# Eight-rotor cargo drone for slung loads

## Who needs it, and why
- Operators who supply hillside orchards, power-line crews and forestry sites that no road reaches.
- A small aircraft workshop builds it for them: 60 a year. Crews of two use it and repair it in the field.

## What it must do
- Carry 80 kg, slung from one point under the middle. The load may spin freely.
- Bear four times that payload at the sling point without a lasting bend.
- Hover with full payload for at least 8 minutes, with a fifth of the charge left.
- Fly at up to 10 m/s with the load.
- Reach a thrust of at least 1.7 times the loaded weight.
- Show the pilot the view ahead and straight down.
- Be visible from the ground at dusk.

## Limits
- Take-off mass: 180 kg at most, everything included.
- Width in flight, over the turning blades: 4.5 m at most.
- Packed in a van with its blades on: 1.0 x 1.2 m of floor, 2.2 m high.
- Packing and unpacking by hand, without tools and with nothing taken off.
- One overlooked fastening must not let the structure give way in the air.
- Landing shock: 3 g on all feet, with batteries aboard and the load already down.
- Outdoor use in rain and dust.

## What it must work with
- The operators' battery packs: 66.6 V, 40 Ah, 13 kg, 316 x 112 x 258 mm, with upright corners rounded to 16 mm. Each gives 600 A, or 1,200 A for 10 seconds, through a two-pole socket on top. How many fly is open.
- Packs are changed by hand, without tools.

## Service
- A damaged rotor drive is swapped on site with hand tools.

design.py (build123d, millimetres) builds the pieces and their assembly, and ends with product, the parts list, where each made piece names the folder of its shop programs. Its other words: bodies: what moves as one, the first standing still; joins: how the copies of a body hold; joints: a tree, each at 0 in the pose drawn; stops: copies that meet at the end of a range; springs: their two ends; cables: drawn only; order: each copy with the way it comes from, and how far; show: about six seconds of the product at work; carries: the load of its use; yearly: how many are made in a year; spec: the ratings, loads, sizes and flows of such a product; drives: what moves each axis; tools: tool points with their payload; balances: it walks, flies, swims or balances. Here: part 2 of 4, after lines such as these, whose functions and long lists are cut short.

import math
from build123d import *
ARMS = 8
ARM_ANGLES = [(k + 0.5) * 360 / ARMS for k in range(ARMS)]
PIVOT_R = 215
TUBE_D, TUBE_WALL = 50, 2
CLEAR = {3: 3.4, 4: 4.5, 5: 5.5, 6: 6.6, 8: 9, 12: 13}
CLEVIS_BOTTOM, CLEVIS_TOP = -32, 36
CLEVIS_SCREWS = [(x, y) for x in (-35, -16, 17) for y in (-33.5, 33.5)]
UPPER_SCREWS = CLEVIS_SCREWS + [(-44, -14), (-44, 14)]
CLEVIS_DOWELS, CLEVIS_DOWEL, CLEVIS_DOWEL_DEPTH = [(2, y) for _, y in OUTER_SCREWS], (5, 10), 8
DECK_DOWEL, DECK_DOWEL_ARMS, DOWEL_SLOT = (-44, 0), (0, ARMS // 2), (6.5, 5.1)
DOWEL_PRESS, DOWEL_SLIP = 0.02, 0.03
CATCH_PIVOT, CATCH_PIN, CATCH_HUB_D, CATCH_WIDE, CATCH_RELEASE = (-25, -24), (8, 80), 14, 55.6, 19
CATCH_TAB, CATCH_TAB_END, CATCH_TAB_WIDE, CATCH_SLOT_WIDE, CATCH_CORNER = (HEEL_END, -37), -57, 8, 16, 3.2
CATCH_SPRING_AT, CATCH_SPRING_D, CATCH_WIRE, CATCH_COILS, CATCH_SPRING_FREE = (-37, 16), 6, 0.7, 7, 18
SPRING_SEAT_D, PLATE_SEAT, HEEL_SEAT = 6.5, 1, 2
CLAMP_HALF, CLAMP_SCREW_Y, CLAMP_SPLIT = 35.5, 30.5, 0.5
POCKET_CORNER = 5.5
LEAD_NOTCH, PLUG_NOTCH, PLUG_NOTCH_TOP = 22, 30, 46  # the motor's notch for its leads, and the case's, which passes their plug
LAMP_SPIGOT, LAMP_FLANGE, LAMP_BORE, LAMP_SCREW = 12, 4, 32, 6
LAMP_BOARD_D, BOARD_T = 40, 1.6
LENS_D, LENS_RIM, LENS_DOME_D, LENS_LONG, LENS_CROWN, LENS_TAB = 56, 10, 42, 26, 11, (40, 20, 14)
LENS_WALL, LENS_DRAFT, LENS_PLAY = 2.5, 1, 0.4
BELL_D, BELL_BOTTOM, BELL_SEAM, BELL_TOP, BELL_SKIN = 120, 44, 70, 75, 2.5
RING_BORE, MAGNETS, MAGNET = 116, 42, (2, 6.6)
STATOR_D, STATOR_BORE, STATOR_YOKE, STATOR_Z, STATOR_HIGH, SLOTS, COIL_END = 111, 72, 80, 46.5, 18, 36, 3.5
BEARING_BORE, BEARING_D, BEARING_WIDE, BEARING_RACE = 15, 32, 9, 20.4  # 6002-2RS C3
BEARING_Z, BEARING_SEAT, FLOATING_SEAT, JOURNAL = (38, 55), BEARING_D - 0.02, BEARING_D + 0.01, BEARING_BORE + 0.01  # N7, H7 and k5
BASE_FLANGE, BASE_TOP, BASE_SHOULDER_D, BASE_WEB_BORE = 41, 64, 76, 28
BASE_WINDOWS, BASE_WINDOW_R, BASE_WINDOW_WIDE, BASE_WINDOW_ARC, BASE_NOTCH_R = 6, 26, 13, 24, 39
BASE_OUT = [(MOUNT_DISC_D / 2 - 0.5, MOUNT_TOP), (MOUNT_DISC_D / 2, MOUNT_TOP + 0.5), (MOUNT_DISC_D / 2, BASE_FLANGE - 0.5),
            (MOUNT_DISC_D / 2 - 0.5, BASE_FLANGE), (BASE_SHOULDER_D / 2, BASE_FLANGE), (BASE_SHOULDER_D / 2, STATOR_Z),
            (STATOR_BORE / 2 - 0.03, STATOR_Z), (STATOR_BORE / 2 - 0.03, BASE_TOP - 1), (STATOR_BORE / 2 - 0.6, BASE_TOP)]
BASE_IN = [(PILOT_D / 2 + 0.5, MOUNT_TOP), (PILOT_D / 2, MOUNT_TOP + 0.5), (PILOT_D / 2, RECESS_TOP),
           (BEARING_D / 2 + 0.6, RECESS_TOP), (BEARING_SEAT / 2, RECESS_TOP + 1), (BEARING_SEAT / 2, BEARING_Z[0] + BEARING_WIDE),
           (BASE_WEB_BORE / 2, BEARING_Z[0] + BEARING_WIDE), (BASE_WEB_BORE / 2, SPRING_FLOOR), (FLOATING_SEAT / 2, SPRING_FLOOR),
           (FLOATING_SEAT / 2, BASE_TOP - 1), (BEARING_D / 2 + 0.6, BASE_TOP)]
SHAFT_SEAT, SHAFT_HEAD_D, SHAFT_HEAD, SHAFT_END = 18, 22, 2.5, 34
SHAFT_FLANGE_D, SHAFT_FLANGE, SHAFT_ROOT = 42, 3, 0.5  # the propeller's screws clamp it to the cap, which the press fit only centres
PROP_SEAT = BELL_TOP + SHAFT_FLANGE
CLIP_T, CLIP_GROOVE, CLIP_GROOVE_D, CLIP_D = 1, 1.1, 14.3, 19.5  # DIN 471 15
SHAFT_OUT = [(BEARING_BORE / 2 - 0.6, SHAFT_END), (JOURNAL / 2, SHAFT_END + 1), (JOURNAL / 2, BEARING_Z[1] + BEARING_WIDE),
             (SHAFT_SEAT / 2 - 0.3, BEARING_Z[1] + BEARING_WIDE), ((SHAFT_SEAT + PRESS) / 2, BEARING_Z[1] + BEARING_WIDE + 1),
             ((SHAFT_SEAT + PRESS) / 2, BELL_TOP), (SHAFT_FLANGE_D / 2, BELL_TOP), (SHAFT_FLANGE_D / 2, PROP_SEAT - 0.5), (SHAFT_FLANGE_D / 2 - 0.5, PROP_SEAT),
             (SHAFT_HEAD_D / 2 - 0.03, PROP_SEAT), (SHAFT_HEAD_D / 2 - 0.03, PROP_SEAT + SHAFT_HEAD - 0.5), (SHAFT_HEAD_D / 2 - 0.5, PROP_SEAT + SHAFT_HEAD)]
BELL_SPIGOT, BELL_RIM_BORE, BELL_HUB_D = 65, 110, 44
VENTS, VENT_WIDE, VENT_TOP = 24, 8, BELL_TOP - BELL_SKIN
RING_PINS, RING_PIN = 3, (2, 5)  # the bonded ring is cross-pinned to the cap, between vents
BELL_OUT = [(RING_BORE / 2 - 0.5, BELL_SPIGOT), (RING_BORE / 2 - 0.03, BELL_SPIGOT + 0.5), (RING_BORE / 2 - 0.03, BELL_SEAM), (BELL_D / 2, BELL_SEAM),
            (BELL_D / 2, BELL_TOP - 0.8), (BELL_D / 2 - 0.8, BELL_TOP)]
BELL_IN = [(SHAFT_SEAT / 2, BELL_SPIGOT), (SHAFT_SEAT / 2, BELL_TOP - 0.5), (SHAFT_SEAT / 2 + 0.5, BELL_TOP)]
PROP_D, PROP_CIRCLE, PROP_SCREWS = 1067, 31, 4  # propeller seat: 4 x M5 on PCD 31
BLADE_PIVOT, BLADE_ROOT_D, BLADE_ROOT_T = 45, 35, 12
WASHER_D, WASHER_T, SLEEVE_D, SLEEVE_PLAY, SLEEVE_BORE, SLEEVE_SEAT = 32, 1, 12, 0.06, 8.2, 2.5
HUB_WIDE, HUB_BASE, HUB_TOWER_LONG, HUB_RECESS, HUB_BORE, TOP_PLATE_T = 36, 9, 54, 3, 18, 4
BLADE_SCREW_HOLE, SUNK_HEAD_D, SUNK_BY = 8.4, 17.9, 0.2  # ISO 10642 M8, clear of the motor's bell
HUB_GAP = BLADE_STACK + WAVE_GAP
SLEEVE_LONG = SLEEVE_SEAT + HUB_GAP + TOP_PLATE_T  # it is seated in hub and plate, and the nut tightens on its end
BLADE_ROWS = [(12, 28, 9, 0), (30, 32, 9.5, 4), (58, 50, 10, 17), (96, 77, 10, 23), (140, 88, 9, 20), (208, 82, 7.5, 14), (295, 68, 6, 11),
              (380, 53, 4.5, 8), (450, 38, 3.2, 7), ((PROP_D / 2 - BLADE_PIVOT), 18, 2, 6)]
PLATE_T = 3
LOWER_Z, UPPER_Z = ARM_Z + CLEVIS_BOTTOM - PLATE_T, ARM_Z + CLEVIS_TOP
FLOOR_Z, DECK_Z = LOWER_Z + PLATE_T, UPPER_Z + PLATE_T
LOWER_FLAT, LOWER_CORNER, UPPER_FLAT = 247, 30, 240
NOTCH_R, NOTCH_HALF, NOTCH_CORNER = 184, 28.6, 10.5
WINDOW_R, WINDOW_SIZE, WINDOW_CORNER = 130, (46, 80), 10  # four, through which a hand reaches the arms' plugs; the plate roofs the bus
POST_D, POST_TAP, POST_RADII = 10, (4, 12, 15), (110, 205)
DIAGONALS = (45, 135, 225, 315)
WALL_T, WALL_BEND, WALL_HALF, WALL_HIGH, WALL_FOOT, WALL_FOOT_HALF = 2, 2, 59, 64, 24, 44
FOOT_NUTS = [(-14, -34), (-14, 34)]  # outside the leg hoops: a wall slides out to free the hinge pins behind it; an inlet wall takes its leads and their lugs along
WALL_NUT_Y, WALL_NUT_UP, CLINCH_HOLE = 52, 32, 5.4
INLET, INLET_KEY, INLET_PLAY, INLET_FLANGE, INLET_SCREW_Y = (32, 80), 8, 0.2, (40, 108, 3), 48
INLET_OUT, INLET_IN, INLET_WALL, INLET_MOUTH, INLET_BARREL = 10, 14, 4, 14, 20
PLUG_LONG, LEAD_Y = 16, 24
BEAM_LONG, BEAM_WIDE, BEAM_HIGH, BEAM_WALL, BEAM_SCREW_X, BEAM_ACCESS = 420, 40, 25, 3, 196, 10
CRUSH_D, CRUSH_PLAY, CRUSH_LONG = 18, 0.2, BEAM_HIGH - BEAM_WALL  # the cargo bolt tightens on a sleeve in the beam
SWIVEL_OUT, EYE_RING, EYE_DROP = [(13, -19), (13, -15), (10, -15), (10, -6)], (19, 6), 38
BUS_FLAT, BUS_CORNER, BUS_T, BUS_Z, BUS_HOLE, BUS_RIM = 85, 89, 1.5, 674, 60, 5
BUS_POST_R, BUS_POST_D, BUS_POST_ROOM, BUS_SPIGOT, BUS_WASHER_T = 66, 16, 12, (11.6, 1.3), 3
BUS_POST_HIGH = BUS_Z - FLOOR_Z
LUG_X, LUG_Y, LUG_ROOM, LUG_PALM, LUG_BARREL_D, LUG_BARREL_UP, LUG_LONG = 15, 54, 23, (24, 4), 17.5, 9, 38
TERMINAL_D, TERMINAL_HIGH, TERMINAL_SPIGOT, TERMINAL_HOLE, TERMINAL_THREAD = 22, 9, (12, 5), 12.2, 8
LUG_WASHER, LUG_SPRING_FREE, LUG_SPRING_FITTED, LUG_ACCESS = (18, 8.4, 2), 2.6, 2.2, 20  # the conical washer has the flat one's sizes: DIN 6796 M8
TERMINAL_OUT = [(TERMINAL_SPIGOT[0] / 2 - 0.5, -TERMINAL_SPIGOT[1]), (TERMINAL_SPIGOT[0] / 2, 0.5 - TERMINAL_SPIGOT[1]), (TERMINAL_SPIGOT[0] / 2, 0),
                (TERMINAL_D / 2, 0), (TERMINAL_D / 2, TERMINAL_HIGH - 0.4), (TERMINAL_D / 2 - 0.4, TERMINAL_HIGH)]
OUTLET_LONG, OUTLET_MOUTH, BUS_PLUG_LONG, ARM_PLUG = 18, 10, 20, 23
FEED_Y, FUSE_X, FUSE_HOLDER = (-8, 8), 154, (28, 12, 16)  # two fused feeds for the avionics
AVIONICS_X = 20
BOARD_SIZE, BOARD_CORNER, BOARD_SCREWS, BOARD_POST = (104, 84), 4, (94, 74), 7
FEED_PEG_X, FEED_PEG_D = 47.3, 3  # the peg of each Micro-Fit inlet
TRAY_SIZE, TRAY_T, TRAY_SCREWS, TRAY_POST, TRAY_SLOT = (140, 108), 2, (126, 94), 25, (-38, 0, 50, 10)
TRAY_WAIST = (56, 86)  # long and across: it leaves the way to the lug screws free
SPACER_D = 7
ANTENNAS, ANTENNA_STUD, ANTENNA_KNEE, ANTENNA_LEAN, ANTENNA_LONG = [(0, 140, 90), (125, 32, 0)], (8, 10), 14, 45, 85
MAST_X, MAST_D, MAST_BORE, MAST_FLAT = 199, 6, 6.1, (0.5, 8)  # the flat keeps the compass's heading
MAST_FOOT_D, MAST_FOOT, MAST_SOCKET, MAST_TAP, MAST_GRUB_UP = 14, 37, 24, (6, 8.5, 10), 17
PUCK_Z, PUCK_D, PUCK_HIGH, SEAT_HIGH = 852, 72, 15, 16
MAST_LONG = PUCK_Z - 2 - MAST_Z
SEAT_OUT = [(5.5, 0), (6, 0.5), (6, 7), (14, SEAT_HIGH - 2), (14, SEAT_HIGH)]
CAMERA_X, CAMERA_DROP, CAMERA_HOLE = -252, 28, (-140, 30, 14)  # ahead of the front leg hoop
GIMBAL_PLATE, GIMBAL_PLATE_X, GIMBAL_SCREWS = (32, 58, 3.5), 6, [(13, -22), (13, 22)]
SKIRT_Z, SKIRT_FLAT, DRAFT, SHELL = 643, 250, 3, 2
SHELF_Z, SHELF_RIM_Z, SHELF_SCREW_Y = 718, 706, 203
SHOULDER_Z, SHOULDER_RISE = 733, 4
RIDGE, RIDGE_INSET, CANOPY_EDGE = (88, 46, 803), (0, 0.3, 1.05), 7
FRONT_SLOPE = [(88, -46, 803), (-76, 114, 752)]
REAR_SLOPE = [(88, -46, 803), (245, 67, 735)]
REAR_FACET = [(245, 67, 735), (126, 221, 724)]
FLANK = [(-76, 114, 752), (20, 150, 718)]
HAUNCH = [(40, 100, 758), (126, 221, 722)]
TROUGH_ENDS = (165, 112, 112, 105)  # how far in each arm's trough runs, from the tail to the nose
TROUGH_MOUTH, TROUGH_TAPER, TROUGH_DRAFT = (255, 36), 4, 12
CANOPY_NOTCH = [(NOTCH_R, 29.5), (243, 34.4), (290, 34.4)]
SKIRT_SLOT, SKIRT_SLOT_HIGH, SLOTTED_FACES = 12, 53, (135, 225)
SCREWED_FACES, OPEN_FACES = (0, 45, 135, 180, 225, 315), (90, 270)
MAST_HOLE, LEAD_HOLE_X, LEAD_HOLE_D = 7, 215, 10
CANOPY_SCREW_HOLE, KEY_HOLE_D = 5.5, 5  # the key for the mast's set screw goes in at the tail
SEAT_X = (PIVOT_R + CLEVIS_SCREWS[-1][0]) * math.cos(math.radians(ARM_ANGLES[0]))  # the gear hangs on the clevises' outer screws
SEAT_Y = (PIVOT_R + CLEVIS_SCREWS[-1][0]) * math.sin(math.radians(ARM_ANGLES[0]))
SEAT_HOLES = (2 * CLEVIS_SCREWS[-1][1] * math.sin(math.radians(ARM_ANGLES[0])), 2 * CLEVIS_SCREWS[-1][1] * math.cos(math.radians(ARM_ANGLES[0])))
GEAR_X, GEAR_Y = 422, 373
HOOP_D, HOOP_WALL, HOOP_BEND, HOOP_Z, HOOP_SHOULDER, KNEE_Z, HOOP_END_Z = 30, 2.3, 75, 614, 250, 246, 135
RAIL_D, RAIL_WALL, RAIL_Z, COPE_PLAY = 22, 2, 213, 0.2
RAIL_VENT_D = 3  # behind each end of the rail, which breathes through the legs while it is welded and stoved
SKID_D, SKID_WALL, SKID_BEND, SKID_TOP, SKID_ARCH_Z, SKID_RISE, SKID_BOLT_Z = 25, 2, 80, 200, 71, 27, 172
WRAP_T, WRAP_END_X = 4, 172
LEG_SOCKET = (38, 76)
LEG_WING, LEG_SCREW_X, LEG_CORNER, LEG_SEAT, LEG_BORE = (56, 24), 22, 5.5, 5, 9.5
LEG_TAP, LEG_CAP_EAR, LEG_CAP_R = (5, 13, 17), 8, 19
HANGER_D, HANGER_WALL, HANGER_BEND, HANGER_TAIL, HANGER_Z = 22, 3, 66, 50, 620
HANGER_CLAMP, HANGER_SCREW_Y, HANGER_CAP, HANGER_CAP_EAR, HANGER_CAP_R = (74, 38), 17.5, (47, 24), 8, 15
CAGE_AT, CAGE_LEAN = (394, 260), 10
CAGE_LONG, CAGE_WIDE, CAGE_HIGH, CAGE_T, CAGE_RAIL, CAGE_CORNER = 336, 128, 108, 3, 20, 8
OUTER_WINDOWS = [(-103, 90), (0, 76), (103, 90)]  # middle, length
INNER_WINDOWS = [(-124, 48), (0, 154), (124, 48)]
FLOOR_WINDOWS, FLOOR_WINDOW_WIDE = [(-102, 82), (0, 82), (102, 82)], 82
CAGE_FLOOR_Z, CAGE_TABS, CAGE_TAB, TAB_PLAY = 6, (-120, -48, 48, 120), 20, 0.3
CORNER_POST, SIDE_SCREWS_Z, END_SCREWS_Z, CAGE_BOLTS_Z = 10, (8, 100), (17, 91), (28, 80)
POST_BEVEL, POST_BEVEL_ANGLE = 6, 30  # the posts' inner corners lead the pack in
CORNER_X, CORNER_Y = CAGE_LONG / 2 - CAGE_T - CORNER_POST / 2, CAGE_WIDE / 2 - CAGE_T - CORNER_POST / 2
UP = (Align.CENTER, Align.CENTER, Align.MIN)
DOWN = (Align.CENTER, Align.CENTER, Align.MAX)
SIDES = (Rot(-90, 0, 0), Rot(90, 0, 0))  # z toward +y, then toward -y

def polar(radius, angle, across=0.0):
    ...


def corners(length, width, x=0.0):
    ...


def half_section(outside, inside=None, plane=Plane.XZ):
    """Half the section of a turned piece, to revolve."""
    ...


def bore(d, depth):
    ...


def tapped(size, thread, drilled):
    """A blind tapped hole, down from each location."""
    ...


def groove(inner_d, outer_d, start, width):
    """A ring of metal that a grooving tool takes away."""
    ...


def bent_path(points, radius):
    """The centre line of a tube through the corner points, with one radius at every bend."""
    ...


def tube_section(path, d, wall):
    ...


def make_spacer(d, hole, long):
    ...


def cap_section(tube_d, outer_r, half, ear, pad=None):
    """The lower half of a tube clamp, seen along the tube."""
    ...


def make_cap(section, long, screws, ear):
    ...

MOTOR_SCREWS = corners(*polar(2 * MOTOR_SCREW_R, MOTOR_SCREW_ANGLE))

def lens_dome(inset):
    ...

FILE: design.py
def make_lamp_lens():
    length, wide, high = LENS_TAB
    with BuildPart() as lens:
        with BuildSketch():
            Circle(LENS_D / 2)
        extrude(amount=LENS_RIM, taper=LENS_DRAFT)
        add(lens_dome(0))
        # the tab leads light toward the ground
        with BuildSketch():
            RectangleRounded(length, wide, 5, align=(Align.MIN, Align.CENTER))
        extrude(amount=high, taper=LENS_DRAFT)
        add(lens_dome(LENS_WALL), mode=Mode.SUBTRACT)
        for d, depth in ((TUBE_D + LENS_PLAY, LAMP_FLANGE), (LAMP_BOARD_D + 6, LENS_RIM - LENS_WALL)):
            with BuildSketch():
                Circle(d / 2)
            extrude(amount=depth, taper=LENS_DRAFT, mode=Mode.SUBTRACT)
        with BuildSketch():
            with Locations((LENS_D / 2, 0)):
                RectangleRounded(length - LENS_D / 2 - LENS_WALL, wide - 2 * LENS_WALL, 2.5, align=(Align.MIN, Align.CENTER))
        extrude(amount=high - LENS_WALL, taper=LENS_DRAFT, mode=Mode.SUBTRACT)
        with BuildSketch():
            Rectangle(TUBE_D / 2 - 1.2, wide - 2 * LENS_WALL, align=(Align.MIN, Align.CENTER))
        extrude(amount=high - LENS_WALL, taper=LENS_DRAFT, mode=Mode.SUBTRACT)
    return lens.part


# ================================================================ motor
RING_PIN_PLACES = [Rot(0, 0, 180 / VENTS + k * 360 / RING_PINS) * Pos(BELL_D / 2, 0, (BELL_SPIGOT + BELL_SEAM) / 2) * Rot(0, 90, 0) for k in range(RING_PINS)]


def base_windows():
    with BuildSketch() as windows:
        for k in range(BASE_WINDOWS):
            with BuildLine(mode=Mode.PRIVATE) as middle:
                CenterArc((0, 0), BASE_WINDOW_R, k * 360 / BASE_WINDOWS + 30 - BASE_WINDOW_ARC / 2, BASE_WINDOW_ARC)
            SlotArc(middle.wire(), BASE_WINDOW_WIDE)
    return windows.sketch


def make_motor_base():
    with BuildPart() as base:
        revolve(half_section(BASE_OUT, BASE_IN), Axis.Z)
        with BuildSketch():
            add(base_windows())
            with Locations((-BASE_NOTCH_R, 0)):
                RectangleRounded(30, LEAD_NOTCH, POCKET_CORNER, align=(Align.MAX, Align.CENTER))
            with Locations(*MOTOR_SCREWS):
                Circle(2.5)
        extrude(amount=BASE_TOP, mode=Mode.SUBTRACT)
    return base.part


def make_rotor_cap():
    with BuildPart() as cap:
        revolve(half_section(BELL_OUT, BELL_IN), Axis.Z)
        add(groove(BELL_HUB_D, BELL_RIM_BORE, BELL_SPIGOT, BELL_TOP - BELL_SKIN - BELL_SPIGOT), mode=Mode.SUBTRACT)
        # the vents in the rim pump cooling air through the windings
        with Locations((0, 0, BELL_SPIGOT)), PolarLocations(RING_BORE / 2, VENTS):
            Box(10, VENT_WIDE, VENT_TOP - BELL_SPIGOT, align=UP, mode=Mode.SUBTRACT)
        with Locations((0, 0, BELL_TOP)), PolarLocations(PROP_CIRCLE / 2, PROP_SCREWS, 45):
            bore(5, BELL_TOP - BELL_SPIGOT)
        with Locations(*RING_PIN_PLACES):
            bore(RING_PIN[0] - DOWEL_PRESS, RING_PIN[1] + 1)
    return cap.part


def make_motor_shaft():
    with BuildPart() as shaft:
        revolve(half_section(SHAFT_OUT), Axis.Z)
        rims = shaft.edges().filter_by(GeomType.CIRCLE)
        fillet([rims.filter_by_position(Axis.Z, z - 0.1, z + 0.1).sort_by(SortBy.RADIUS)[0] for z in (BELL_TOP, PROP_SEAT)], SHAFT_ROOT)
        add(groove(CLIP_GROOVE_D, BEARING_D, BEARING_Z[0] - CLIP_GROOVE, CLIP_GROOVE), mode=Mode.SUBTRACT)
        with Locations((0, 0, PROP_SEAT)), Locations(*PROP_HOLES):
            bore(CLEAR[5], SHAFT_FLANGE)
    return shaft.part


def make_stator():
    with BuildPart() as stator:
        with BuildSketch(Plane.XY.offset(STATOR_Z)):
            Circle(STATOR_YOKE / 2)
            with PolarLocations(STATOR_D / 2 - 0.1, SLOTS):
                Rectangle(17, 3, align=(Align.MAX, Align.CENTER))
                Rectangle(1.5, 7.5, align=(Align.MAX, Align.CENTER))
            Circle(STATOR_BORE / 2, mode=Mode.SUBTRACT)
        extrude(amount=STATOR_HIGH)
        with Locations((0, 0, STATOR_Z + STATOR_HIGH / 2)), PolarLocations(STATOR_YOKE / 2 + 6.8, SLOTS):
            Box(12.4, 6.4, STATOR_HIGH + 2 * COIL_END)
    return stator.part


def make_magnet_ring():
    with BuildPart() as ring:
        add(groove(RING_BORE, BELL_D, BELL_BOTTOM, BELL_SEAM - BELL_BOTTOM))
        with Locations((0, 0, STATOR_Z)), PolarLocations(RING_BORE / 2 - MAGNET[0], MAGNETS):
            Box(MAGNET[0] + 0.5, MAGNET[1], STATOR_HIGH, align=(Align.MIN, Align.CENTER, Align.MIN))
        with Locations(*RING_PIN_PLACES):
            bore(*RING_PIN)
    return ring.part


def make_inner_ring():
    return make_spacer(BEARING_RACE, BEARING_BORE, BEARING_WIDE)


def make_outer_ring():
    with BuildPart() as ring:
        add(groove(BEARING_RACE + 0.2, BEARING_D, 0, BEARING_WIDE))
        for z in (0, BEARING_WIDE - 0.3):
            add(groove(BEARING_RACE, BEARING_D - 5, z, 0.3), mode=Mode.SUBTRACT)
    return ring.part


def make_circlip():
    with BuildPart() as clip:
        add(groove(CLIP_GROOVE_D, CLIP_D, 0, CLIP_T))
        Box(CLIP_D, 2, 3 * CLIP_T, align=(Align.MIN, Align.CENTER, Align.CENTER), mode=Mode.SUBTRACT)
    return clip.part


# ================================================================ propeller
PROP_HOLES = [polar(PROP_CIRCLE / 2, 45 + k * 360 / PROP_SCREWS) for k in range(PROP_SCREWS)]
BLADE_HOLES = [(0, -BLADE_PIVOT), (0, BLADE_PIVOT)]


def hub_plan():
    with BuildSketch() as plan:
        RectangleRounded(HUB_WIDE, 2 * BLADE_PIVOT + WASHER_D + 2, WASHER_D / 2 + 1)
    return plan.sketch


def make_propeller_hub():
    with BuildPart() as hub:
        extrude(hub_plan(), HUB_BASE)
        Box(HUB_WIDE, HUB_TOWER_LONG, HUB_BASE + HUB_GAP, align=UP)
        with Locations((0, 0, HUB_BASE + HUB_GAP)):
            bore(HUB_BORE, HUB_BASE + HUB_GAP)
            with Locations(*PROP_HOLES):
                bore(CLEAR[5], HUB_BASE + HUB_GAP)
        with Locations(Rot(180, 0, 0)), Locations(*BLADE_HOLES):
            CounterSinkHole(BLADE_SCREW_HOLE / 2, SUNK_HEAD_D / 2 + SUNK_BY, HUB_BASE, 90)
        with Locations(*[(x, y, HUB_BASE) for x, y in BLADE_HOLES]):
            bore(SLEEVE_D, SLEEVE_SEAT)
        Cylinder(SHAFT_HEAD_D / 2, HUB_RECESS, align=UP, mode=Mode.SUBTRACT)
        Cone(SHAFT_HEAD_D / 2 + SHAFT_ROOT, SHAFT_HEAD_D / 2, SHAFT_ROOT, align=UP, mode=Mode.SUBTRACT)
    return hub.part


def make_propeller_plate():
    with BuildPart() as plate:
        with BuildSketch():
            add(hub_plan())
            Circle(HUB_BORE / 2, mode=Mode.SUBTRACT)
            with Locations(*PROP_HOLES):
                Circle(CLEAR[5] / 2, mode=Mode.SUBTRACT)
            with Locations(*BLADE_HOLES):
                Circle(SLEEVE_D / 2, mode=Mode.SUBTRACT)
        extrude(amount=TOP_PLATE_T)
    return plate.part


def make_blade_sleeve():
    return make_spacer(SLEEVE_D - SLEEVE_PLAY, SLEEVE_BORE, SLEEVE_LONG)


def make_blade(hand):
    """A blade along +x; hand 1 turns anticlockwise seen from above."""
    aerofoil = [(-0.62, -0.06), (-0.3, 0.32), (0.05, 0.55), (0.3, 0.38), (0.38, 0), (0.3, -0.3), (0.05, -0.42), (-0.3, -0.3), (-0.62, -0.12)]
    with BuildPart() as blade:
        for span, chord, thick, angle in BLADE_ROWS:
            with BuildSketch(Plane.YZ.offset(span)):
                points = [polar(u * chord, angle, v * thick) for u, v in aerofoil]
                points = [(hand * u, v) for u, v in points]
                with BuildLine():
                    Spline(*points)
                    Line(points[-1], points[0])
                make_face()
        loft()
        with BuildSketch():
            SlotCenterPoint((8, 0), (16, 0), BLADE_ROOT_D)
        extrude(amount=BLADE_ROOT_T / 2, both=True)
        Cylinder(SLEEVE_D / 2, 2 * BLADE_ROOT_T, mode=Mode.SUBTRACT)
    return blade.part


# ================================================================ hub
CLEVIS_HOLES = [polar(PIVOT_R + x, angle, y) for angle in ARM_ANGLES for x, y in CLEVIS_SCREWS]
DECK_HOLES = [polar(PIVOT_R + x, angle, y) for angle in ARM_ANGLES for x, y in UPPER_SCREWS]
# each slot points at the round hole of its pair
LOWER_DOWELS, LOWER_SLOT_PLACES = ([polar(PIVOT_R + x, angle, y) for angle in ARM_ANGLES] for x, y in CLEVIS_DOWELS)
LOWER_SLOTS = [Pos(x, y) * Rot(0, 0, angle + 90) for (x, y), angle in zip(LOWER_SLOT_PLACES, ARM_ANGLES)]
UPPER_DOWEL, UPPER_SLOT_PLACE = (polar(PIVOT_R + DECK_DOWEL[0], ARM_ANGLES[k]) for k in DECK_DOWEL_ARMS)
UPPER_SLOT = Pos(*UPPER_SLOT_PLACE) * Rot(0, 0, ARM_ANGLES[0])
LUG_HOLES = corners(2 * LUG_X, 2 * LUG_Y)
SPRING_SEATS = [polar(PIVOT_R + CATCH_SPRING_AT[0], angle, CATCH_SPRING_AT[1]) for angle in ARM_ANGLES]
CATCH_SLOT_FRONT = (CATCH_PIVOT[0] + (CATCH_TAB[1] - CATCH_PIVOT[0]) / math.cos(math.radians(CATCH_RELEASE))
                    + (CATCH_PIVOT[1] - CLEVIS_BOTTOM + PLATE_T) * math.tan(math.radians(CATCH_RELEASE)))
POSTS = [polar(r, angle) for r in POST_RADII for angle in DIAGONALS]
BUS_POSTS = [polar(BUS_POST_R, angle) for angle in DIAGONALS]
WALL_R = SKIRT_FLAT - SHELL / math.cos(math.radians(DRAFT)) + (SKIRT_Z - FLOOR_Z) * math.tan(math.radians(DRAFT))
WALL_SCREWS = [polar(WALL_R + x, angle, y) for angle in SCREWED_FACES + OPEN_FACES[::-1] for x, y in FOOT_NUTS]
BEAM_SCREWS = [(-BEAM_SCREW_X, 0), (BEAM_SCREW_X, 0)]
CAMERA_SCREWS = [(CAMERA_X + x, y) for x, y in GIMBAL_SCREWS]
BOARD_POSTS, TRAY_POSTS = corners(*BOARD_SCREWS, AVIONICS_X), corners(*TRAY_SCREWS, AVIONICS_X)
SHELF_SCREWS = [polar(SHELF_SCREW_Y, angle) for angle in OPEN_FACES]
SLIP_HOLE = CLEVIS_DOWEL[0] + DOWEL_SLIP
LOWER_HOLES = {CLEAR[5]: CLEVIS_HOLES + BEAM_SCREWS, CLEAR[4]: POSTS + BUS_POSTS + WALL_SCREWS, CLEAR[8]: [(x, y) for x, y, _ in ANTENNAS],
               CLEAR[12]: [(0, 0)], CAMERA_HOLE[2]: [CAMERA_HOLE[:2]]}
UPPER_HOLES = {CLEAR[5]: DECK_HOLES, CLEAR[4]: POSTS, CLEAR[6]: [(MAST_X, 0)], LUG_ACCESS: LUG_HOLES}
UPPER_THREADS = BOARD_POSTS + TRAY_POSTS + SHELF_SCREWS


def make_lower_plate():
    with BuildPart() as plate:
        with BuildSketch() as plan:
            RegularPolygon(LOWER_FLAT, ARMS, major_radius=False, rotation=ARM_ANGLES[0])
            fillet(plan.vertices(), LOWER_CORNER)
            for d, places in (*LOWER_HOLES.items(), (SLIP_HOLE, LOWER_DOWELS), (3, CAMERA_SCREWS)):
                with Locations(*places):
                    Circle(d / 2, mode=Mode.SUBTRACT)
            with Locations(*LOWER_SLOTS):
                SlotOverall(*DOWEL_SLOT, mode=Mode.SUBTRACT)
            with PolarLocations(PIVOT_R + CATCH_TAB[0], ARMS, ARM_ANGLES[0]):
                RectangleRounded(CATCH_SLOT_FRONT - CATCH_TAB[0], CATCH_SLOT_WIDE, CATCH_CORNER, align=(Align.MIN, Align.CENTER), mode=Mode.SUBTRACT)
        extrude(amount=PLATE_T)
        with Locations(*[(x, y, PLATE_T) for x, y in SPRING_SEATS]):
            bore(SPRING_SEAT_D, PLATE_SEAT)
    return plate.part


def make_upper_plate():
    with BuildPart() as plate:
        with BuildSketch() as plan:
            RegularPolygon(UPPER_FLAT, ARMS, major_radius=False, rotation=ARM_ANGLES[0])
            with PolarLocations(NOTCH_R, ARMS, ARM_ANGLES[0]):
                RectangleRounded(100, 2 * NOTCH_HALF, NOTCH_CORNER, align=(Align.MIN, Align.CENTER), mode=Mode.SUBTRACT)
            fillet([v for v in plan.vertices() if math.hypot(v.X, v.Y) > UPPER_FLAT], 2)
            with PolarLocations(WINDOW_R, 4):
                RectangleRounded(*WINDOW_SIZE, WINDOW_CORNER, mode=Mode.SUBTRACT)
            for d, places in (*UPPER_HOLES.items(), (SLIP_HOLE, [UPPER_DOWEL]), (3, UPPER_THREADS)):
                with Locations(*places):
                    Circle(d / 2, mode=Mode.SUBTRACT)
            with Locations(UPPER_SLOT):
                SlotOverall(*DOWEL_SLOT, mode=Mode.SUBTRACT)
        extrude(amount=PLATE_T)
    return plate.part


def on_wall(y, up):
    """A place on a side wall's outer face, z pointing out; the wall leans as the canopy's skirt does."""
    return Rot(0, -DRAFT, 0) * Pos(0, y, up) * Rot(0, 90, 0)


WALL_FLAT_FROM = (WALL_BEND + WALL_T) * math.tan(math.radians(90 + DRAFT) / 2)


def inlet_outline(grow=0.0):
    """The keyed outline of a battery connector; plus is toward +y."""
    with BuildSketch() as outline:
        Rectangle(*INLET)
        chamfer(outline.vertices().group_by(Axis.Y)[-1], INLET_KEY)
        if grow:
            offset(amount=grow, kind=Kind.INTERSECTION)
    return outline.sketch


def make_wall(nut_y, opening=None):
    with BuildPart() as wall:
        with BuildSketch(Plane.XZ) as section:
            top = polar(WALL_HIGH, 90 + DRAFT)
            inner = polar(WALL_HIGH, 90 + DRAFT, WALL_T)
            heel = (-WALL_T * math.tan(math.radians(90 + DRAFT) / 2), WALL_T)
            Polygon((-WALL_FOOT, 0), (0, 0), top, inner, heel, (-WALL_FOOT, WALL_T), align=None)
            fillet(section.vertices().sort_by_distance((0, 0, 0))[0], WALL_BEND + WALL_T)
            fillet(section.vertices().sort_by_distance((*heel, 0))[0], WALL_BEND)
        extrude(amount=WALL_HALF, both=True)
        with BuildSketch():
            for side in (-1, 1):
                Polygon((-WALL_FLAT_FROM, side * WALL_HALF), (-WALL_FOOT, side * WALL_HALF), (-WALL_FOOT, side * WALL_FOOT_HALF), align=None)
            with Locations(*FOOT_NUTS):
                Circle(CLINCH_HOLE / 2)
        extrude(amount=WALL_T, dir=(0, 0, 1), mode=Mode.SUBTRACT)
        with Locations(on_wall(-nut_y, WALL_NUT_UP), on_wall(nut_y, WALL_NUT_UP)):
            bore(CLINCH_HOLE, WALL_T)
        if opening:
            with BuildSketch(Plane(on_wall(0, WALL_NUT_UP))):
                add(opening)
            extrude(amount=-WALL_T, mode=Mode.SUBTRACT)
    return wall.part


def make_side_wall():
    return make_wall(WALL_NUT_Y)


def make_inlet_wall():
    return make_wall(INLET_SCREW_Y, inlet_outline(INLET_PLAY))


def make_spacer_post():
    long = CLEVIS_TOP - CLEVIS_BOTTOM
    with BuildPart() as post:
        Cylinder(POST_D / 2, long, align=UP)
        chamfer(post.edges().filter_by(GeomType.CIRCLE), 0.4)
        with Locations(Pos(0, 0, long), Rot(180, 0, 0)):
            tapped(*POST_TAP)
    return post.part


def bus_seat(high):
    """The outside of a post or washer: a shoulder that bears on the copper, and a spigot that centres it."""
    return [(BUS_POST_D / 2, 0), (BUS_POST_D / 2, high), (BUS_SPIGOT[0] / 2, high), (BUS_SPIGOT[0] / 2, high + BUS_SPIGOT[1] - 0.3),
            (BUS_SPIGOT[0] / 2 - 0.3, high + BUS_SPIGOT[1])]


def make_bus_post():
    with BuildPart() as post:
        revolve(half_section(bus_seat(BUS_POST_HIGH)), Axis.Z)
        with Locations(Pos(0, 0, BUS_POST_HIGH + BUS_SPIGOT[1]), Rot(180, 0, 0)):
            tapped(*POST_TAP)
    return post.part


def make_bus_washer():
    with BuildPart() as washer:
        revolve(half_section(bus_seat(BUS_WASHER_T)), Axis.Z)
        Cylinder(CLEAR[4] / 2, BUS_WASHER_T + BUS_SPIGOT[1], align=UP, mode=Mode.SUBTRACT)
    return washer.part


def make_cargo_beam():
    with BuildPart() as beam:
        Box(BEAM_LONG, BEAM_WIDE, BEAM_HIGH, align=UP)
        with Locations((0, 0, BEAM_HIGH / 2)):
            Box(BEAM_LONG, BEAM_WIDE - 2 * BEAM_WALL, BEAM_HIGH - 2 * BEAM_WALL, mode=Mode.SUBTRACT)
        with Locations((0, 0, BEAM_HIGH)):
            bore(CLEAR[12], BEAM_HIGH)
            bore(CRUSH_D, BEAM_WALL)
            with Locations(*BEAM_SCREWS):
                bore(CLEAR[5], BEAM_HIGH)
                bore(BEAM_ACCESS, BEAM_WALL)
    return beam.part


def make_cargo_sleeve():
    return make_spacer(CRUSH_D - CRUSH_PLAY, CLEAR[12], CRUSH_LONG)


def make_eye_swivel():
    """The fixed part of the swivel eye, an M12 nut, hanging from z = 0."""
    with BuildPart() as swivel:
        revolve(half_section(SWIVEL_OUT), Axis.Z)
        with BuildSketch():
            RegularPolygon(12, 6, major_radius=False)
        extrude(amount=SWIVEL_OUT[-1][1])
        bore(12, 15)
    return swivel.part


def make_cargo_eye():
    """The ring, which turns on the swivel's collar with the slung load."""
    with BuildPart() as eye:
        with Locations((0, 0, -EYE_DROP)):
            Torus(*EYE_RING, rotation=(90, 0, 0))
        revolve(half_section([(14, -23), (17, -20), (17, -7)]), Axis.Z)
        revolve(half_section([(13.05, -19.5), (13.05, -15), (10.05, -15), (10.05, -7)]), Axis.Z, mode=Mode.SUBTRACT)
    return eye.part


def bus_plan(rim=0):
    with BuildSketch() as plan:
        RegularPolygon(BUS_FLAT + rim, ARMS, major_radius=False)
        RegularPolygon(BUS_CORNER + rim, ARMS, major_radius=False, rotation=ARM_ANGLES[0], mode=Mode.INTERSECT)
        Circle(BUS_HOLE / 2 - rim, mode=Mode.SUBTRACT)
    return plan.sketch


def make_bus_plate():
    """The plus plate; the minus plate is the same, turned over. Tinned, and coated except under the terminals and tabs."""
    with BuildPart() as plate:
        with BuildSketch():
            add(bus_plan())
            for d, places in ((BUS_POST_ROOM, BUS_POSTS), (TERMINAL_HOLE, [(LUG_X, -LUG_Y), (-LUG_X, LUG_Y)]), (TERMINAL_D + 2 * BUS_RIM, [(-LUG_X, -LUG_Y), (LUG_X, LUG_Y)])):
                with Locations(*places):
                    Circle(d / 2, mode=Mode.SUBTRACT)
        extrude(amount=BUS_T)
    return plate.part


def make_bus_insulator():
    with BuildPart() as plate:
        with BuildSketch():
            add(bus_plan(BUS_RIM))
            for d, places in ((CLEAR[4], BUS_POSTS), (LUG_ROOM, LUG_HOLES)):
                with Locations(*places):
                    Circle(d / 2, mode=Mode.SUBTRACT)
        extrude(amount=BUS_T)
    return plate.part

def make_bus_terminal():
    """It stands on its plate at z = 0; those of the minus plate reach up through insulator and plus plate."""
    with BuildPart() as terminal:
        revolve(half_section(TERMINAL_OUT, [(TERMINAL_THREAD / 2, z) for z in (-TERMINAL_SPIGOT[1], TERMINAL_HIGH)]), Axis.Z)
    return terminal.part


def keyed_mouth(wide):
    with BuildSketch() as mouth:
        Rectangle(wide - 4, 10)
        chamfer(mouth.vertices().group_by(Axis.X)[0], 2.5)
    return mouth.sketch


def make_bus_socket(wide):
    """A keyed two-pole socket that straddles the insulator's edge: one tab on each plate."""
    with BuildPart() as socket:
        Box(OUTLET_LONG, wide, 14, align=(Align.MIN, Align.CENTER, Align.CENTER))
        with Locations((0, 0, 1.5 * BUS_T + 0.75), (0, 0, -1.5 * BUS_T - 0.75)):
            Box(BUS_RIM + 12, wide / 2, 1.5, align=(Align.MAX, Align.CENTER, Align.CENTER))
        with BuildSketch(Plane.YZ.offset(OUTLET_LONG)):
            add(keyed_mouth(wide))
        extrude(amount=-OUTLET_MOUTH, mode=Mode.SUBTRACT)
    return socket.part


def make_bus_plug(wide):
    with BuildPart() as plug:
        Box(BUS_PLUG_LONG, wide, 14, align=(Align.MIN, Align.CENTER, Align.CENTER))
        with BuildSketch(Plane.YZ):
            add(keyed_mouth(wide))
        extrude(amount=0.5 - OUTLET_MOUTH)
    return plug.part


def make_cable_lug():
    with BuildPart() as lug:
        with BuildSketch():
            SlotCenterPoint((0, 3), (0, 6), LUG_PALM[0])
            Circle(4.2, mode=Mode.SUBTRACT)
        extrude(amount=LUG_PALM[1])
        with Locations(Pos(0, LUG_LONG, LUG_BARREL_UP) * SIDES[0]):
            Cylinder(LUG_BARREL_D / 2, 24, align=DOWN)
    return lug.part


def make_inlet_socket():
    """The wall's outer face is z = 0."""
    with BuildPart() as socket:
        with BuildSketch(Plane.XY.offset(-INLET_IN)):
            add(inlet_outline())
        extrude(amount=INLET_IN + INLET_OUT)
        with BuildSketch():
            RectangleRounded(*INLET_FLANGE[:2], 5)
            with Locations((0, -INLET_SCREW_Y), (0, INLET_SCREW_Y)):
                Circle(CLEAR[4] / 2, mode=Mode.SUBTRACT)
        extrude(amount=INLET_FLANGE[2])
        with Locations((0, -LUG_X, -INLET_IN), (0, LUG_X, -INLET_IN)):
            Cylinder(LUG_BARREL_D / 2, INLET_BARREL, align=DOWN)
        with BuildSketch(Plane.XY.offset(INLET_OUT)):
            add(inlet_outline(-INLET_WALL))
        extrude(amount=-INLET_MOUTH, mode=Mode.SUBTRACT)
    return socket.part


def make_battery_plug():
    """One at each end of a pack's pair of leads."""
    with BuildPart() as plug:
        extrude(inlet_outline(), PLUG_LONG)
        chamfer(plug.edges().group_by(Axis.Z)[-1], 2)
        extrude(inlet_outline(-INLET_WALL), 1 - INLET_MOUTH)
    return plug.part


def make_inlet_cap():
    """A rubber cup, 0.5 tight on each side of the socket's collar."""
    with BuildPart() as cap:
        with BuildSketch(Plane.XY.offset(2)):
            add(inlet_outline(1.3))
        extrude(amount=-8)
        extrude(inlet_outline(-0.5), -6, mode=Mode.SUBTRACT)
    return cap.part


def make_power_board():
    with BuildPart() as board:
        with BuildSketch():
            RectangleRounded(*BOARD_SIZE, BOARD_CORNER)
            with Locations(*corners(*BOARD_SCREWS)):
                Circle(1.6, mode=Mode.SUBTRACT)
            with Locations(*[(FEED_PEG_X, y) for y in FEED_Y]):
                Circle(FEED_PEG_D / 2, mode=Mode.SUBTRACT)
        extrude(amount=BOARD_T)
    return board.part


def make_avionics_tray():
    with BuildPart() as tray:
        with BuildSketch():
            RectangleRounded(*TRAY_SIZE, 8)
            with Locations(*corners(*TRAY_SCREWS)):
                Circle(CLEAR[3] / 2, mode=Mode.SUBTRACT)
            with Locations(TRAY_SLOT[:2]):
                SlotOverall(*TRAY_SLOT[2:], rotation=90, mode=Mode.SUBTRACT)
            with Locations(*[(-AVIONICS_X, side * (TRAY_WAIST[1] + TRAY_WAIST[0]) / 2) for side in (-1, 1)]):
                RectangleRounded(TRAY_WAIST[0], TRAY_WAIST[0], POCKET_CORNER, mode=Mode.SUBTRACT)
        extrude(amount=TRAY_T)
    return tray.part


def make_board_post():
    return make_spacer(SPACER_D - 1, CLEAR[3], BOARD_POST)


def make_tray_post():
    return make_spacer(SPACER_D, CLEAR[3], TRAY_POST)


def make_module(length, width, high, corner=3):
    with BuildPart() as module:
        with BuildSketch():
            RectangleRounded(length, width, corner)
        extrude(amount=high)
    return module.part


def make_antenna():
    """A bulkhead dipole that hangs from z = 0 and leans toward +x."""
    with BuildPart() as antenna:
        Cylinder(ANTENNA_STUD[0] / 2, ANTENNA_STUD[1], align=UP)
        with BuildSketch():
            RegularPolygon(7, 6, major_radius=False)
        extrude(amount=-4)
        Cylinder(5.5, ANTENNA_KNEE, align=DOWN)
        with Locations((0, 0, -ANTENNA_KNEE)):
            Cylinder(6.5, 12, rotation=(90, 0, 0))
            with Locations(Rot(0, 180 - ANTENNA_LEAN, 0)):
                Cone(5, 4, ANTENNA_LONG, align=UP)
    return antenna.part


def make_mast_foot():
    with BuildPart() as foot:
        Cylinder(MAST_FOOT_D / 2, MAST_FOOT, align=UP)
        chamfer(foot.edges().filter_by(GeomType.CIRCLE), 0.5)
        with Locations((0, 0, MAST_FOOT)):
            bore(MAST_BORE, MAST_SOCKET)
        with Locations(Rot(180, 0, 0)):
            tapped(*MAST_TAP)
        with Locations(Pos(MAST_FOOT_D / 2, 0, MAST_GRUB_UP) * Rot(0, 90, 0)):
            bore(4, MAST_FOOT_D / 2)
    return foot.part


def make_mast():
    with BuildPart() as mast:
        Cylinder(MAST_D / 2, MAST_LONG, align=UP)
        with Locations((MAST_D / 2, 0, 0)):
            Box(2 * MAST_FLAT[0], MAST_D, MAST_FLAT[1], align=UP, mode=Mode.SUBTRACT)
    return mast.part


def make_puck_seat():
    with BuildPart() as seat:
        revolve(half_section(SEAT_OUT, [(MAST_BORE / 2, 0), (MAST_BORE / 2, SEAT_HIGH)]), Axis.Z)
    return seat.part


def make_puck():
    with BuildPart() as puck:
        Cylinder(PUCK_D / 2, PUCK_HIGH, align=UP)
        fillet(puck.edges().sort_by(Axis.Z)[-1], 6)
        chamfer(puck.edges().sort_by(Axis.Z)[0], 3)
    return puck.part


def make_gimbal():
    with BuildPart() as gimbal:
        with BuildSketch():
            with Locations((GIMBAL_PLATE_X, 0)):
                RectangleRounded(*GIMBAL_PLATE[:2], 5)
            with Locations(*GIMBAL_SCREWS):
                Circle(CLEAR[3] / 2, mode=Mode.SUBTRACT)
        extrude(amount=-GIMBAL_PLATE[2])
        with Locations((0, 27.5, 0)):
            Box(20, 3, CAMERA_DROP, align=DOWN)
        with Locations((0, 32, -CAMERA_DROP)):
            Cylinder(14, 12, rotation=(90, 0, 0))
    return gimbal.part


def make_grommet(hole_d, wall, leads=((3, 0),)):
    """Leads: the diameter and y of each bore."""
    waist = hole_d / 2
    outside = [(waist + 1.5, -1.5), (waist + 1.5, 0), (waist, 0), (waist, wall), (waist + 1, wall), (waist - 0.5, wall + 2)]
    with BuildPart() as grommet:
        revolve(half_section(outside), Axis.Z)
        for d, y in leads:
            with Locations((0, y, wall + 2)):
                bore(d, wall + 4)
    return grommet.part


def make_camera():
    with BuildPart() as camera:
        Cylinder(18, 36, rotation=(90, 0, 0))
        fillet(camera.edges().filter_by(GeomType.CIRCLE), 5)
        with Locations((-12, 0, 0)):
            Cylinder(9, 20, rotation=(0, 90, 0))
        with Locations((0, 21, 0)):
            Cylinder(6, 10, rotation=(90, 0, 0))
    return camera.part


# ================================================================ canopy
def facets(points, inset):
    """The plane through the ridge's end and two more points, facing up, and its mirror image; the inner ones meet in one point too."""
    a, b, c = Vector(RIDGE), Vector(points[0]), Vector(points[1])
    normal = (b - a).cross(c - a).normalized()
    normal *= math.copysign(1, normal.Z)
    a -= Vector(RIDGE_INSET) * inset
    return [Plane((a.X, side * a.Y, a.Z), z_dir=(normal.X, side * normal.Y, normal.Z)) for side in ((1, -1) if abs(normal.Y) > 1e-6 else (1,))]


def roof(inset, planes, sides=()):
    """The drafted octagon, cut down to the roof planes and kept between the upright sides."""
    with BuildPart() as block:
        with BuildSketch(Plane.XY.offset(SKIRT_Z - 10)):
            RegularPolygon(SKIRT_FLAT + 10 * math.tan(math.radians(DRAFT)) - inset / math.cos(math.radians(DRAFT)), ARMS, major_radius=False, rotation=ARM_ANGLES[0])
        extrude(amount=200, taper=DRAFT)
        for plane in planes + [Plane((0, 0, 0), z_dir=(*polar(1, angle), 0)) for angle in sides]:
            split(bisect_by=plane, keep=Keep.BOTTOM)
    return block.part


def trough(end, inset):
    """The hollow above an arm, in which it stands when folded."""
    mouth_r, mouth_half = TROUGH_MOUTH
    lean = math.sin(math.radians(TROUGH_TAPER))
    radius = (mouth_half * math.cos(math.radians(TROUGH_TAPER)) - (mouth_r - end) * lean) / (1 - lean)
    with BuildPart() as hollow:
        for rise in (-inset, 100):
            r = radius + rise * math.tan(math.radians(TROUGH_DRAFT)) + inset / math.cos(math.radians(TROUGH_DRAFT))
            x, y = polar(r, 90 + TROUGH_TAPER)
            x += end + radius
            far = (300, y + (300 - x) * math.tan(math.radians(TROUGH_TAPER)))
            with BuildSketch(Plane.XY.offset(SHELF_Z + rise)):
                with BuildLine():
                    ThreePointArc((x, y), (end + radius - r, 0), (x, -y))
                    Polyline((x, -y), (far[0], -far[1]), far, (x, y))
                make_face()
        loft(ruled=True)
    return hollow.part


def ridges(body):
    """The outward edges above the body's foot."""
    faces, found = [(face, set(face.edges())) for face in body.faces()], []
    for edge in body.edges().filter_by(lambda e: (e @ 0.5).Z > SKIRT_Z):
        a, b = (face.normal_at(edge @ 0.5) for face, edges in faces if edge in edges)
        if a.get_angle(b) > 1 and not body.is_inside(edge @ 0.5 + (a - b).normalized() * 0.05):
            found.append(edge)
    return found


def canopy_body(inset):
    """All that lies under the canopy's outer face (inset 0) or under its inner face."""
    shoulder_r = SKIRT_FLAT - (SHOULDER_Z - SKIRT_Z) * math.tan(math.radians(DRAFT))
    shoulders = [Plane((*polar(shoulder_r, a), SHOULDER_Z), z_dir=(*polar(math.tan(math.radians(SHOULDER_RISE)), a), 1)).offset(-inset) for a in (135, 180, 225)]
    slopes = facets(FRONT_SLOPE, inset) + facets(REAR_SLOPE, inset) + facets(REAR_FACET, inset)
    with BuildPart() as body:
        add(roof(inset, [Plane.XY.offset(SHELF_Z - inset)]))
        add(roof(inset, shoulders, (ARM_ANGLES[2] - 90, 90 - ARM_ANGLES[2])))
        add(roof(inset, slopes + facets(FLANK, inset)))
        add(roof(inset, slopes + facets(HAUNCH, inset), (ARM_ANGLES[1] + 90, -90 - ARM_ANGLES[1])))
        for angle, end in zip(ARM_ANGLES, TROUGH_ENDS + TROUGH_ENDS[::-1]):
            add(trough(end, inset), rotation=(0, 0, angle), mode=Mode.SUBTRACT)
        fillet(ridges(body.solid()), CANOPY_EDGE - inset)
    return body.part


def canopy_notch():
    with BuildSketch() as notch:
        Polygon(*[(x, -y) for x, y in CANOPY_NOTCH], *CANOPY_NOTCH[::-1], align=None)
        fillet(notch.vertices().group_by(Axis.X)[0], NOTCH_CORNER)
    return notch.sketch


def wall_place(angle):
    return Rot(0, 0, angle) * Pos(WALL_R, 0, FLOOR_Z)


CANOPY_SCREWS = [wall_place(angle) * on_wall(y, WALL_NUT_UP) for angle in SCREWED_FACES for y in (-WALL_NUT_Y, WALL_NUT_Y)]
REAR_FALL = (RIDGE[2] - REAR_SLOPE[1][2]) / (REAR_SLOPE[1][0] - RIDGE[0])
LEAD_HOLE = Pos(LEAD_HOLE_X, 0, RIDGE[2] - REAR_FALL * (LEAD_HOLE_X - RIDGE[0])) * Rot(0, math.degrees(math.atan(REAR_FALL)), 0)
KEY_HOLE = Pos(SKIRT_FLAT, 0, DECK_Z + MAST_GRUB_UP) * Rot(0, 90, 0)


def make_canopy():
    with BuildPart() as canopy:
        add(canopy_body(0))
        add(canopy_body(SHELL), mode=Mode.SUBTRACT)
        split(bisect_by=Plane.XY.offset(SKIRT_Z))
        with BuildSketch(Plane.XY.offset(SKIRT_Z)):
            with PolarLocations(0, ARMS, ARM_ANGLES[0]):
                add(canopy_notch())
        extrude(amount=SHELF_Z + 3 - SKIRT_Z, mode=Mode.SUBTRACT)
        # the skirt is cut away over the battery inlets
        with Locations(*[(*polar(SKIRT_FLAT, angle), SHELF_RIM_Z) for angle in OPEN_FACES]):
            Box(160, 20, 100, align=DOWN, mode=Mode.SUBTRACT)
        for angle in SLOTTED_FACES:
            with BuildSketch(Plane(Rot(0, 0, angle) * Pos(SKIRT_FLAT, 0, SKIRT_Z) * Rot(0, 90 + DRAFT, 0))):
                SlotOverall(2 * SKIRT_SLOT_HIGH, SKIRT_SLOT)
            extrude(amount=12, both=True, mode=Mode.SUBTRACT)
        with Locations(*CANOPY_SCREWS):
            Cylinder(CANOPY_SCREW_HOLE / 2, 10, mode=Mode.SUBTRACT)
        for place, d in ((LEAD_HOLE, LEAD_HOLE_D), (KEY_HOLE, KEY_HOLE_D)):
            with Locations(place):
                Cylinder(d / 2, 20, mode=Mode.SUBTRACT)
        with BuildSketch(Plane.XY.offset(DECK_Z)):
            for d, places in ((CLEAR[3], SHELF_SCREWS), (MAST_HOLE, [(MAST_X, 0)])):
                with Locations(*places):
                    Circle(d / 2)
        extrude(amount=100, mode=Mode.SUBTRACT)
    return canopy.part


# ================================================================ landing gear
HOOP_SIDE = [(GEAR_X, GEAR_Y, HOOP_END_Z), (GEAR_X, GEAR_Y, KNEE_Z), (SEAT_X, HOOP_SHOULDER, HOOP_Z)]
HOOP_POINTS = [(x, -y, z) for x, y, z in HOOP_SIDE] + HOOP_SIDE[::-1]
HEEL_Z = SKID_D / 2 + WRAP_T + SKID_BEND - SKID_BEND * math.tan(math.radians(90 + SKID_RISE) / 2)
SKID_SIDE = [(GEAR_X, 0, SKID_TOP), (GEAR_X, 0, HEEL_Z), (GEAR_X - (SKID_ARCH_Z - HEEL_Z) / math.tan(math.radians(SKID_RISE)), 0, SKID_ARCH_Z)]
SKID_POINTS = [(-x, y, z) for x, y, z in SKID_SIDE] + SKID_SIDE[::-1]
CAGE = Pos(0, *CAGE_AT) * Rot(CAGE_LEAN, 0, 0)
HANGER_END = (CAGE * Pos(0, -HANGER_D / 2, -HANGER_TAIL)).position
HANGER_SIDE = [tuple(HANGER_END), (0, HANGER_END.Y - (HANGER_Z - HANGER_END.Z) * math.tan(math.radians(CAGE_LEAN)), HANGER_Z)]
HANGER_POINTS = [(x, -y, z) for x, y, z in HANGER_SIDE] + HANGER_SIDE[::-1]


def make_leg_hoop():
    path = bent_path(HOOP_POINTS, HOOP_BEND)
    with BuildPart() as hoop:
        sweep(tube_section(path, HOOP_D, HOOP_WALL), path)
        with Locations((GEAR_X, -GEAR_Y, SKID_BOLT_Z), (GEAR_X, GEAR_Y, SKID_BOLT_Z)):
            Cylinder(CLEAR[5] / 2, 2 * HOOP_D, rotation=(90, 0, 0), mode=Mode.SUBTRACT)
        with Locations((GEAR_X, 0, RAIL_Z)):
            Cylinder(RAIL_VENT_D / 2, 2 * GEAR_Y, rotation=(90, 0, 0), mode=Mode.SUBTRACT)
    return hoop.part


def make_cross_rail():
    with BuildPart() as rail:
        with BuildSketch(Plane.YZ):
            Circle(RAIL_D / 2)
            Circle(RAIL_D / 2 - RAIL_WALL, mode=Mode.SUBTRACT)
        extrude(amount=GEAR_Y, both=True)
        with Locations((-GEAR_Y, 0), (GEAR_Y, 0)):
            Cylinder((HOOP_D + COPE_PLAY) / 2, HOOP_D, mode=Mode.SUBTRACT)
    return rail.part


def make_skid():
    path = bent_path(SKID_POINTS, SKID_BEND)
    with BuildPart() as skid:
        sweep(tube_section(path, SKID_D, SKID_WALL), path)
        with Locations((-GEAR_X, 0, SKID_BOLT_Z), (GEAR_X, 0, SKID_BOLT_Z)):
            Cylinder(CLEAR[5] / 2, 2 * SKID_D, rotation=(90, 0, 0), mode=Mode.SUBTRACT)
    return skid.part


def make_foot_wrap():
    path = bent_path([(GEAR_X, 0, HOOP_END_Z - 1), *SKID_SIDE[1:], (WRAP_END_X, 0, SKID_ARCH_Z)], SKID_BEND)
    with BuildPart() as wrap:
        sweep(tube_section(path, SKID_D + 2 * WRAP_T, WRAP_T), path)
    return wrap.part


def make_hanger():
    path = bent_path(HANGER_POINTS, HANGER_BEND)
    with BuildPart() as hanger:
        sweep(tube_section(path, HANGER_D, HANGER_WALL), path)
        with Locations(*[Rot(0, 0, turn) * CAGE * Pos(0, -HANGER_D / 2, z) for turn in (0, 180) for z in CAGE_BOLTS_Z]):
            Cylinder(CLEAR[5] / 2, 2 * HANGER_D, rotation=(90, 0, 0), mode=Mode.SUBTRACT)
    return hanger.part


def make_tube_plug():
    with BuildPart() as plug:
        stem = HANGER_D / 2 - HANGER_WALL + 0.25
        revolve(half_section([(HANGER_D / 2, -3), (HANGER_D / 2, 0), (stem, 0), (stem, 10), (stem - 1, 12)]), Axis.Z)
    return plug.part


def leg_socket_plan():
    """Along the tube is x."""
    with BuildSketch() as plan:
        Rectangle(LEG_SOCKET[1], LEG_SOCKET[0])
        Rectangle(LEG_WING[1], LEG_WING[0])
        fillet([v for v in plan.vertices() if abs(v.X) < LEG_WING[1] and abs(v.Y) < LEG_WING[0] / 2 - 1], LEG_CORNER)
    return plan.sketch


LEG_HOLES = corners(SEAT_HOLES[1], SEAT_HOLES[0])
LEG_SCREWS = [(0, -LEG_SCREW_X), (0, LEG_SCREW_X)]


def make_leg_socket():
    """Four holes, of which two are used, so that one piece fits left and right."""
    top = LOWER_Z - HOOP_Z
    with BuildPart() as socket:
        with BuildSketch(Plane.XY.offset(CLAMP_SPLIT)):
            add(leg_socket_plan())
        extrude(amount=top - CLAMP_SPLIT)
        Cylinder(HOOP_D / 2, 2 * LEG_SOCKET[1], rotation=(0, 90, 0), mode=Mode.SUBTRACT)
        with Locations(*[(x, y, top) for x, y in LEG_HOLES]):
            bore(CLEAR[5], top)
            with Locations((0, 0, -LEG_SEAT)):
                bore(LEG_BORE, top)
        with Locations(Pos(0, 0, CLAMP_SPLIT) * Rot(180, 0, 0)), Locations(*LEG_SCREWS):
            tapped(*LEG_TAP)
    return socket.part


def leg_cap_section():
    return cap_section(HOOP_D, LEG_CAP_R, LEG_WING[0] / 2, LEG_CAP_EAR)


def make_leg_cap():
    return make_cap(leg_cap_section(), LEG_WING[1], LEG_SCREWS, LEG_CAP_EAR)


HANGER_HOLES = corners(*SEAT_HOLES)
HANGER_SCREWS = [(0, -HANGER_SCREW_Y), (0, HANGER_SCREW_Y)]


def make_hanger_clamp():
    """Along the tube is x. Four holes, of which two are used, so that one piece fits left and right."""
    with BuildPart() as clamp:
        with BuildSketch(Plane.XY.offset(CLAMP_SPLIT)):
            RectangleRounded(HANGER_CLAMP[1], HANGER_CLAMP[0], LEG_CORNER)
            for d, places in ((CLEAR[5], HANGER_HOLES), (5, HANGER_SCREWS)):
                with Locations(*places):
                    Circle(d / 2, mode=Mode.SUBTRACT)
        extrude(amount=LOWER_Z - HANGER_Z - CLAMP_SPLIT)
        Cylinder(HANGER_D / 2, HANGER_CLAMP[0], rotation=(0, 90, 0), mode=Mode.SUBTRACT)
    return clamp.part


def hanger_cap_section():
    return cap_section(HANGER_D, HANGER_CAP_R, HANGER_CAP[0] / 2, HANGER_CAP_EAR)


def make_hanger_cap():
    return make_cap(hanger_cap_section(), HANGER_CAP[1], HANGER_SCREWS, HANGER_CAP_EAR)


# ================================================================ battery cage
def make_cage_side(windows, bolts):
    with BuildPart() as side:
        with BuildSketch():
            RectangleRounded(CAGE_LONG, CAGE_HIGH, 2, align=(Align.CENTER, Align.MIN))
            for x, length in windows:
                with Locations((x, CAGE_HIGH / 2)):
                    RectangleRounded(length, CAGE_HIGH - 2 * CAGE_RAIL, CAGE_CORNER, mode=Mode.SUBTRACT)
            with Locations(*[(x, CAGE_FLOOR_Z + CAGE_T / 2 + TAB_PLAY / 2) for x in CAGE_TABS]):
                Rectangle(CAGE_TAB + TAB_PLAY, CAGE_T + TAB_PLAY, mode=Mode.SUBTRACT)
            with Locations(*[(x, z) for x in (-CORNER_X, CORNER_X) for z in SIDE_SCREWS_Z]):
                Circle(CLEAR[4] / 2, mode=Mode.SUBTRACT)
            for place in bolts:
                with Locations(place):
                    Circle(CLEAR[5] / 2, mode=Mode.SUBTRACT)
        extrude(amount=CAGE_T)
    return side.part


CAGE_BOLTS = [(x, z) for x in (-SEAT_Y, SEAT_Y) for z in CAGE_BOLTS_Z]


def make_cage_outer_side():
    return make_cage_side(OUTER_WINDOWS, [])


def make_cage_inner_side():
    return make_cage_side(INNER_WINDOWS, CAGE_BOLTS)


def make_cage_end():
    with BuildPart() as end:
        with BuildSketch():
            RectangleRounded(CAGE_WIDE - 2 * CAGE_T - TAB_PLAY, CAGE_HIGH, 2, align=(Align.CENTER, Align.MIN))
            with Locations((0, CAGE_HIGH / 2)):
                RectangleRounded(CAGE_WIDE - 2 * CAGE_T - 2 * CAGE_RAIL, CAGE_HIGH - 2 * CAGE_RAIL, CAGE_CORNER, mode=Mode.SUBTRACT)
            with Locations(*[(y, z) for y in (-CORNER_Y, CORNER_Y) for z in END_SCREWS_Z]):
                Circle(CLEAR[4] / 2, mode=Mode.SUBTRACT)
        extrude(amount=CAGE_T)
    return end.part


def make_cage_floor():
    with BuildPart() as floor:
        with BuildSketch():
            Rectangle(CAGE_LONG - 2 * CAGE_T - TAB_PLAY, CAGE_WIDE - 2 * CAGE_T - TAB_PLAY)
            with Locations(*[(x, 0) for x in CAGE_TABS]):
                Rectangle(CAGE_TAB, CAGE_WIDE)
            with Locations(*corners(2 * CORNER_X, 2 * CORNER_Y)):
                Rectangle(CORNER_POST + TAB_PLAY, CORNER_POST + TAB_PLAY, mode=Mode.SUBTRACT)
            for x, length in FLOOR_WINDOWS:
                with Locations((x, 0)):
                    RectangleRounded(length, FLOOR_WINDOW_WIDE, CAGE_CORNER, mode=Mode.SUBTRACT)
        extrude(amount=CAGE_T)
    return floor.part


BEVEL_WAYS, BEVEL_FROM = (45, 135), CORNER_POST / math.sqrt(2) - POST_BEVEL


def make_corner_post():
    """Both corners toward +y are bevelled, so that one piece fits left and right."""
    with BuildPart() as post:
        Box(CORNER_POST, CORNER_POST, CAGE_HIGH, align=UP)
        for angle in BEVEL_WAYS:
            split(bisect_by=Plane(Rot(0, 0, angle) * Pos(BEVEL_FROM, 0, CAGE_HIGH) * Rot(0, 90 - POST_BEVEL_ANGLE, 0)), keep=Keep.BOTTOM)
        for heights, turn in ((SIDE_SCREWS_Z, (90, 0, 0)), (END_SCREWS_Z, (0, 90, 0))):
            with Locations(*[(0, 0, z) for z in heights]):
                Cylinder(2, CORNER_POST, rotation=turn, mode=Mode.SUBTRACT)
    return post.part
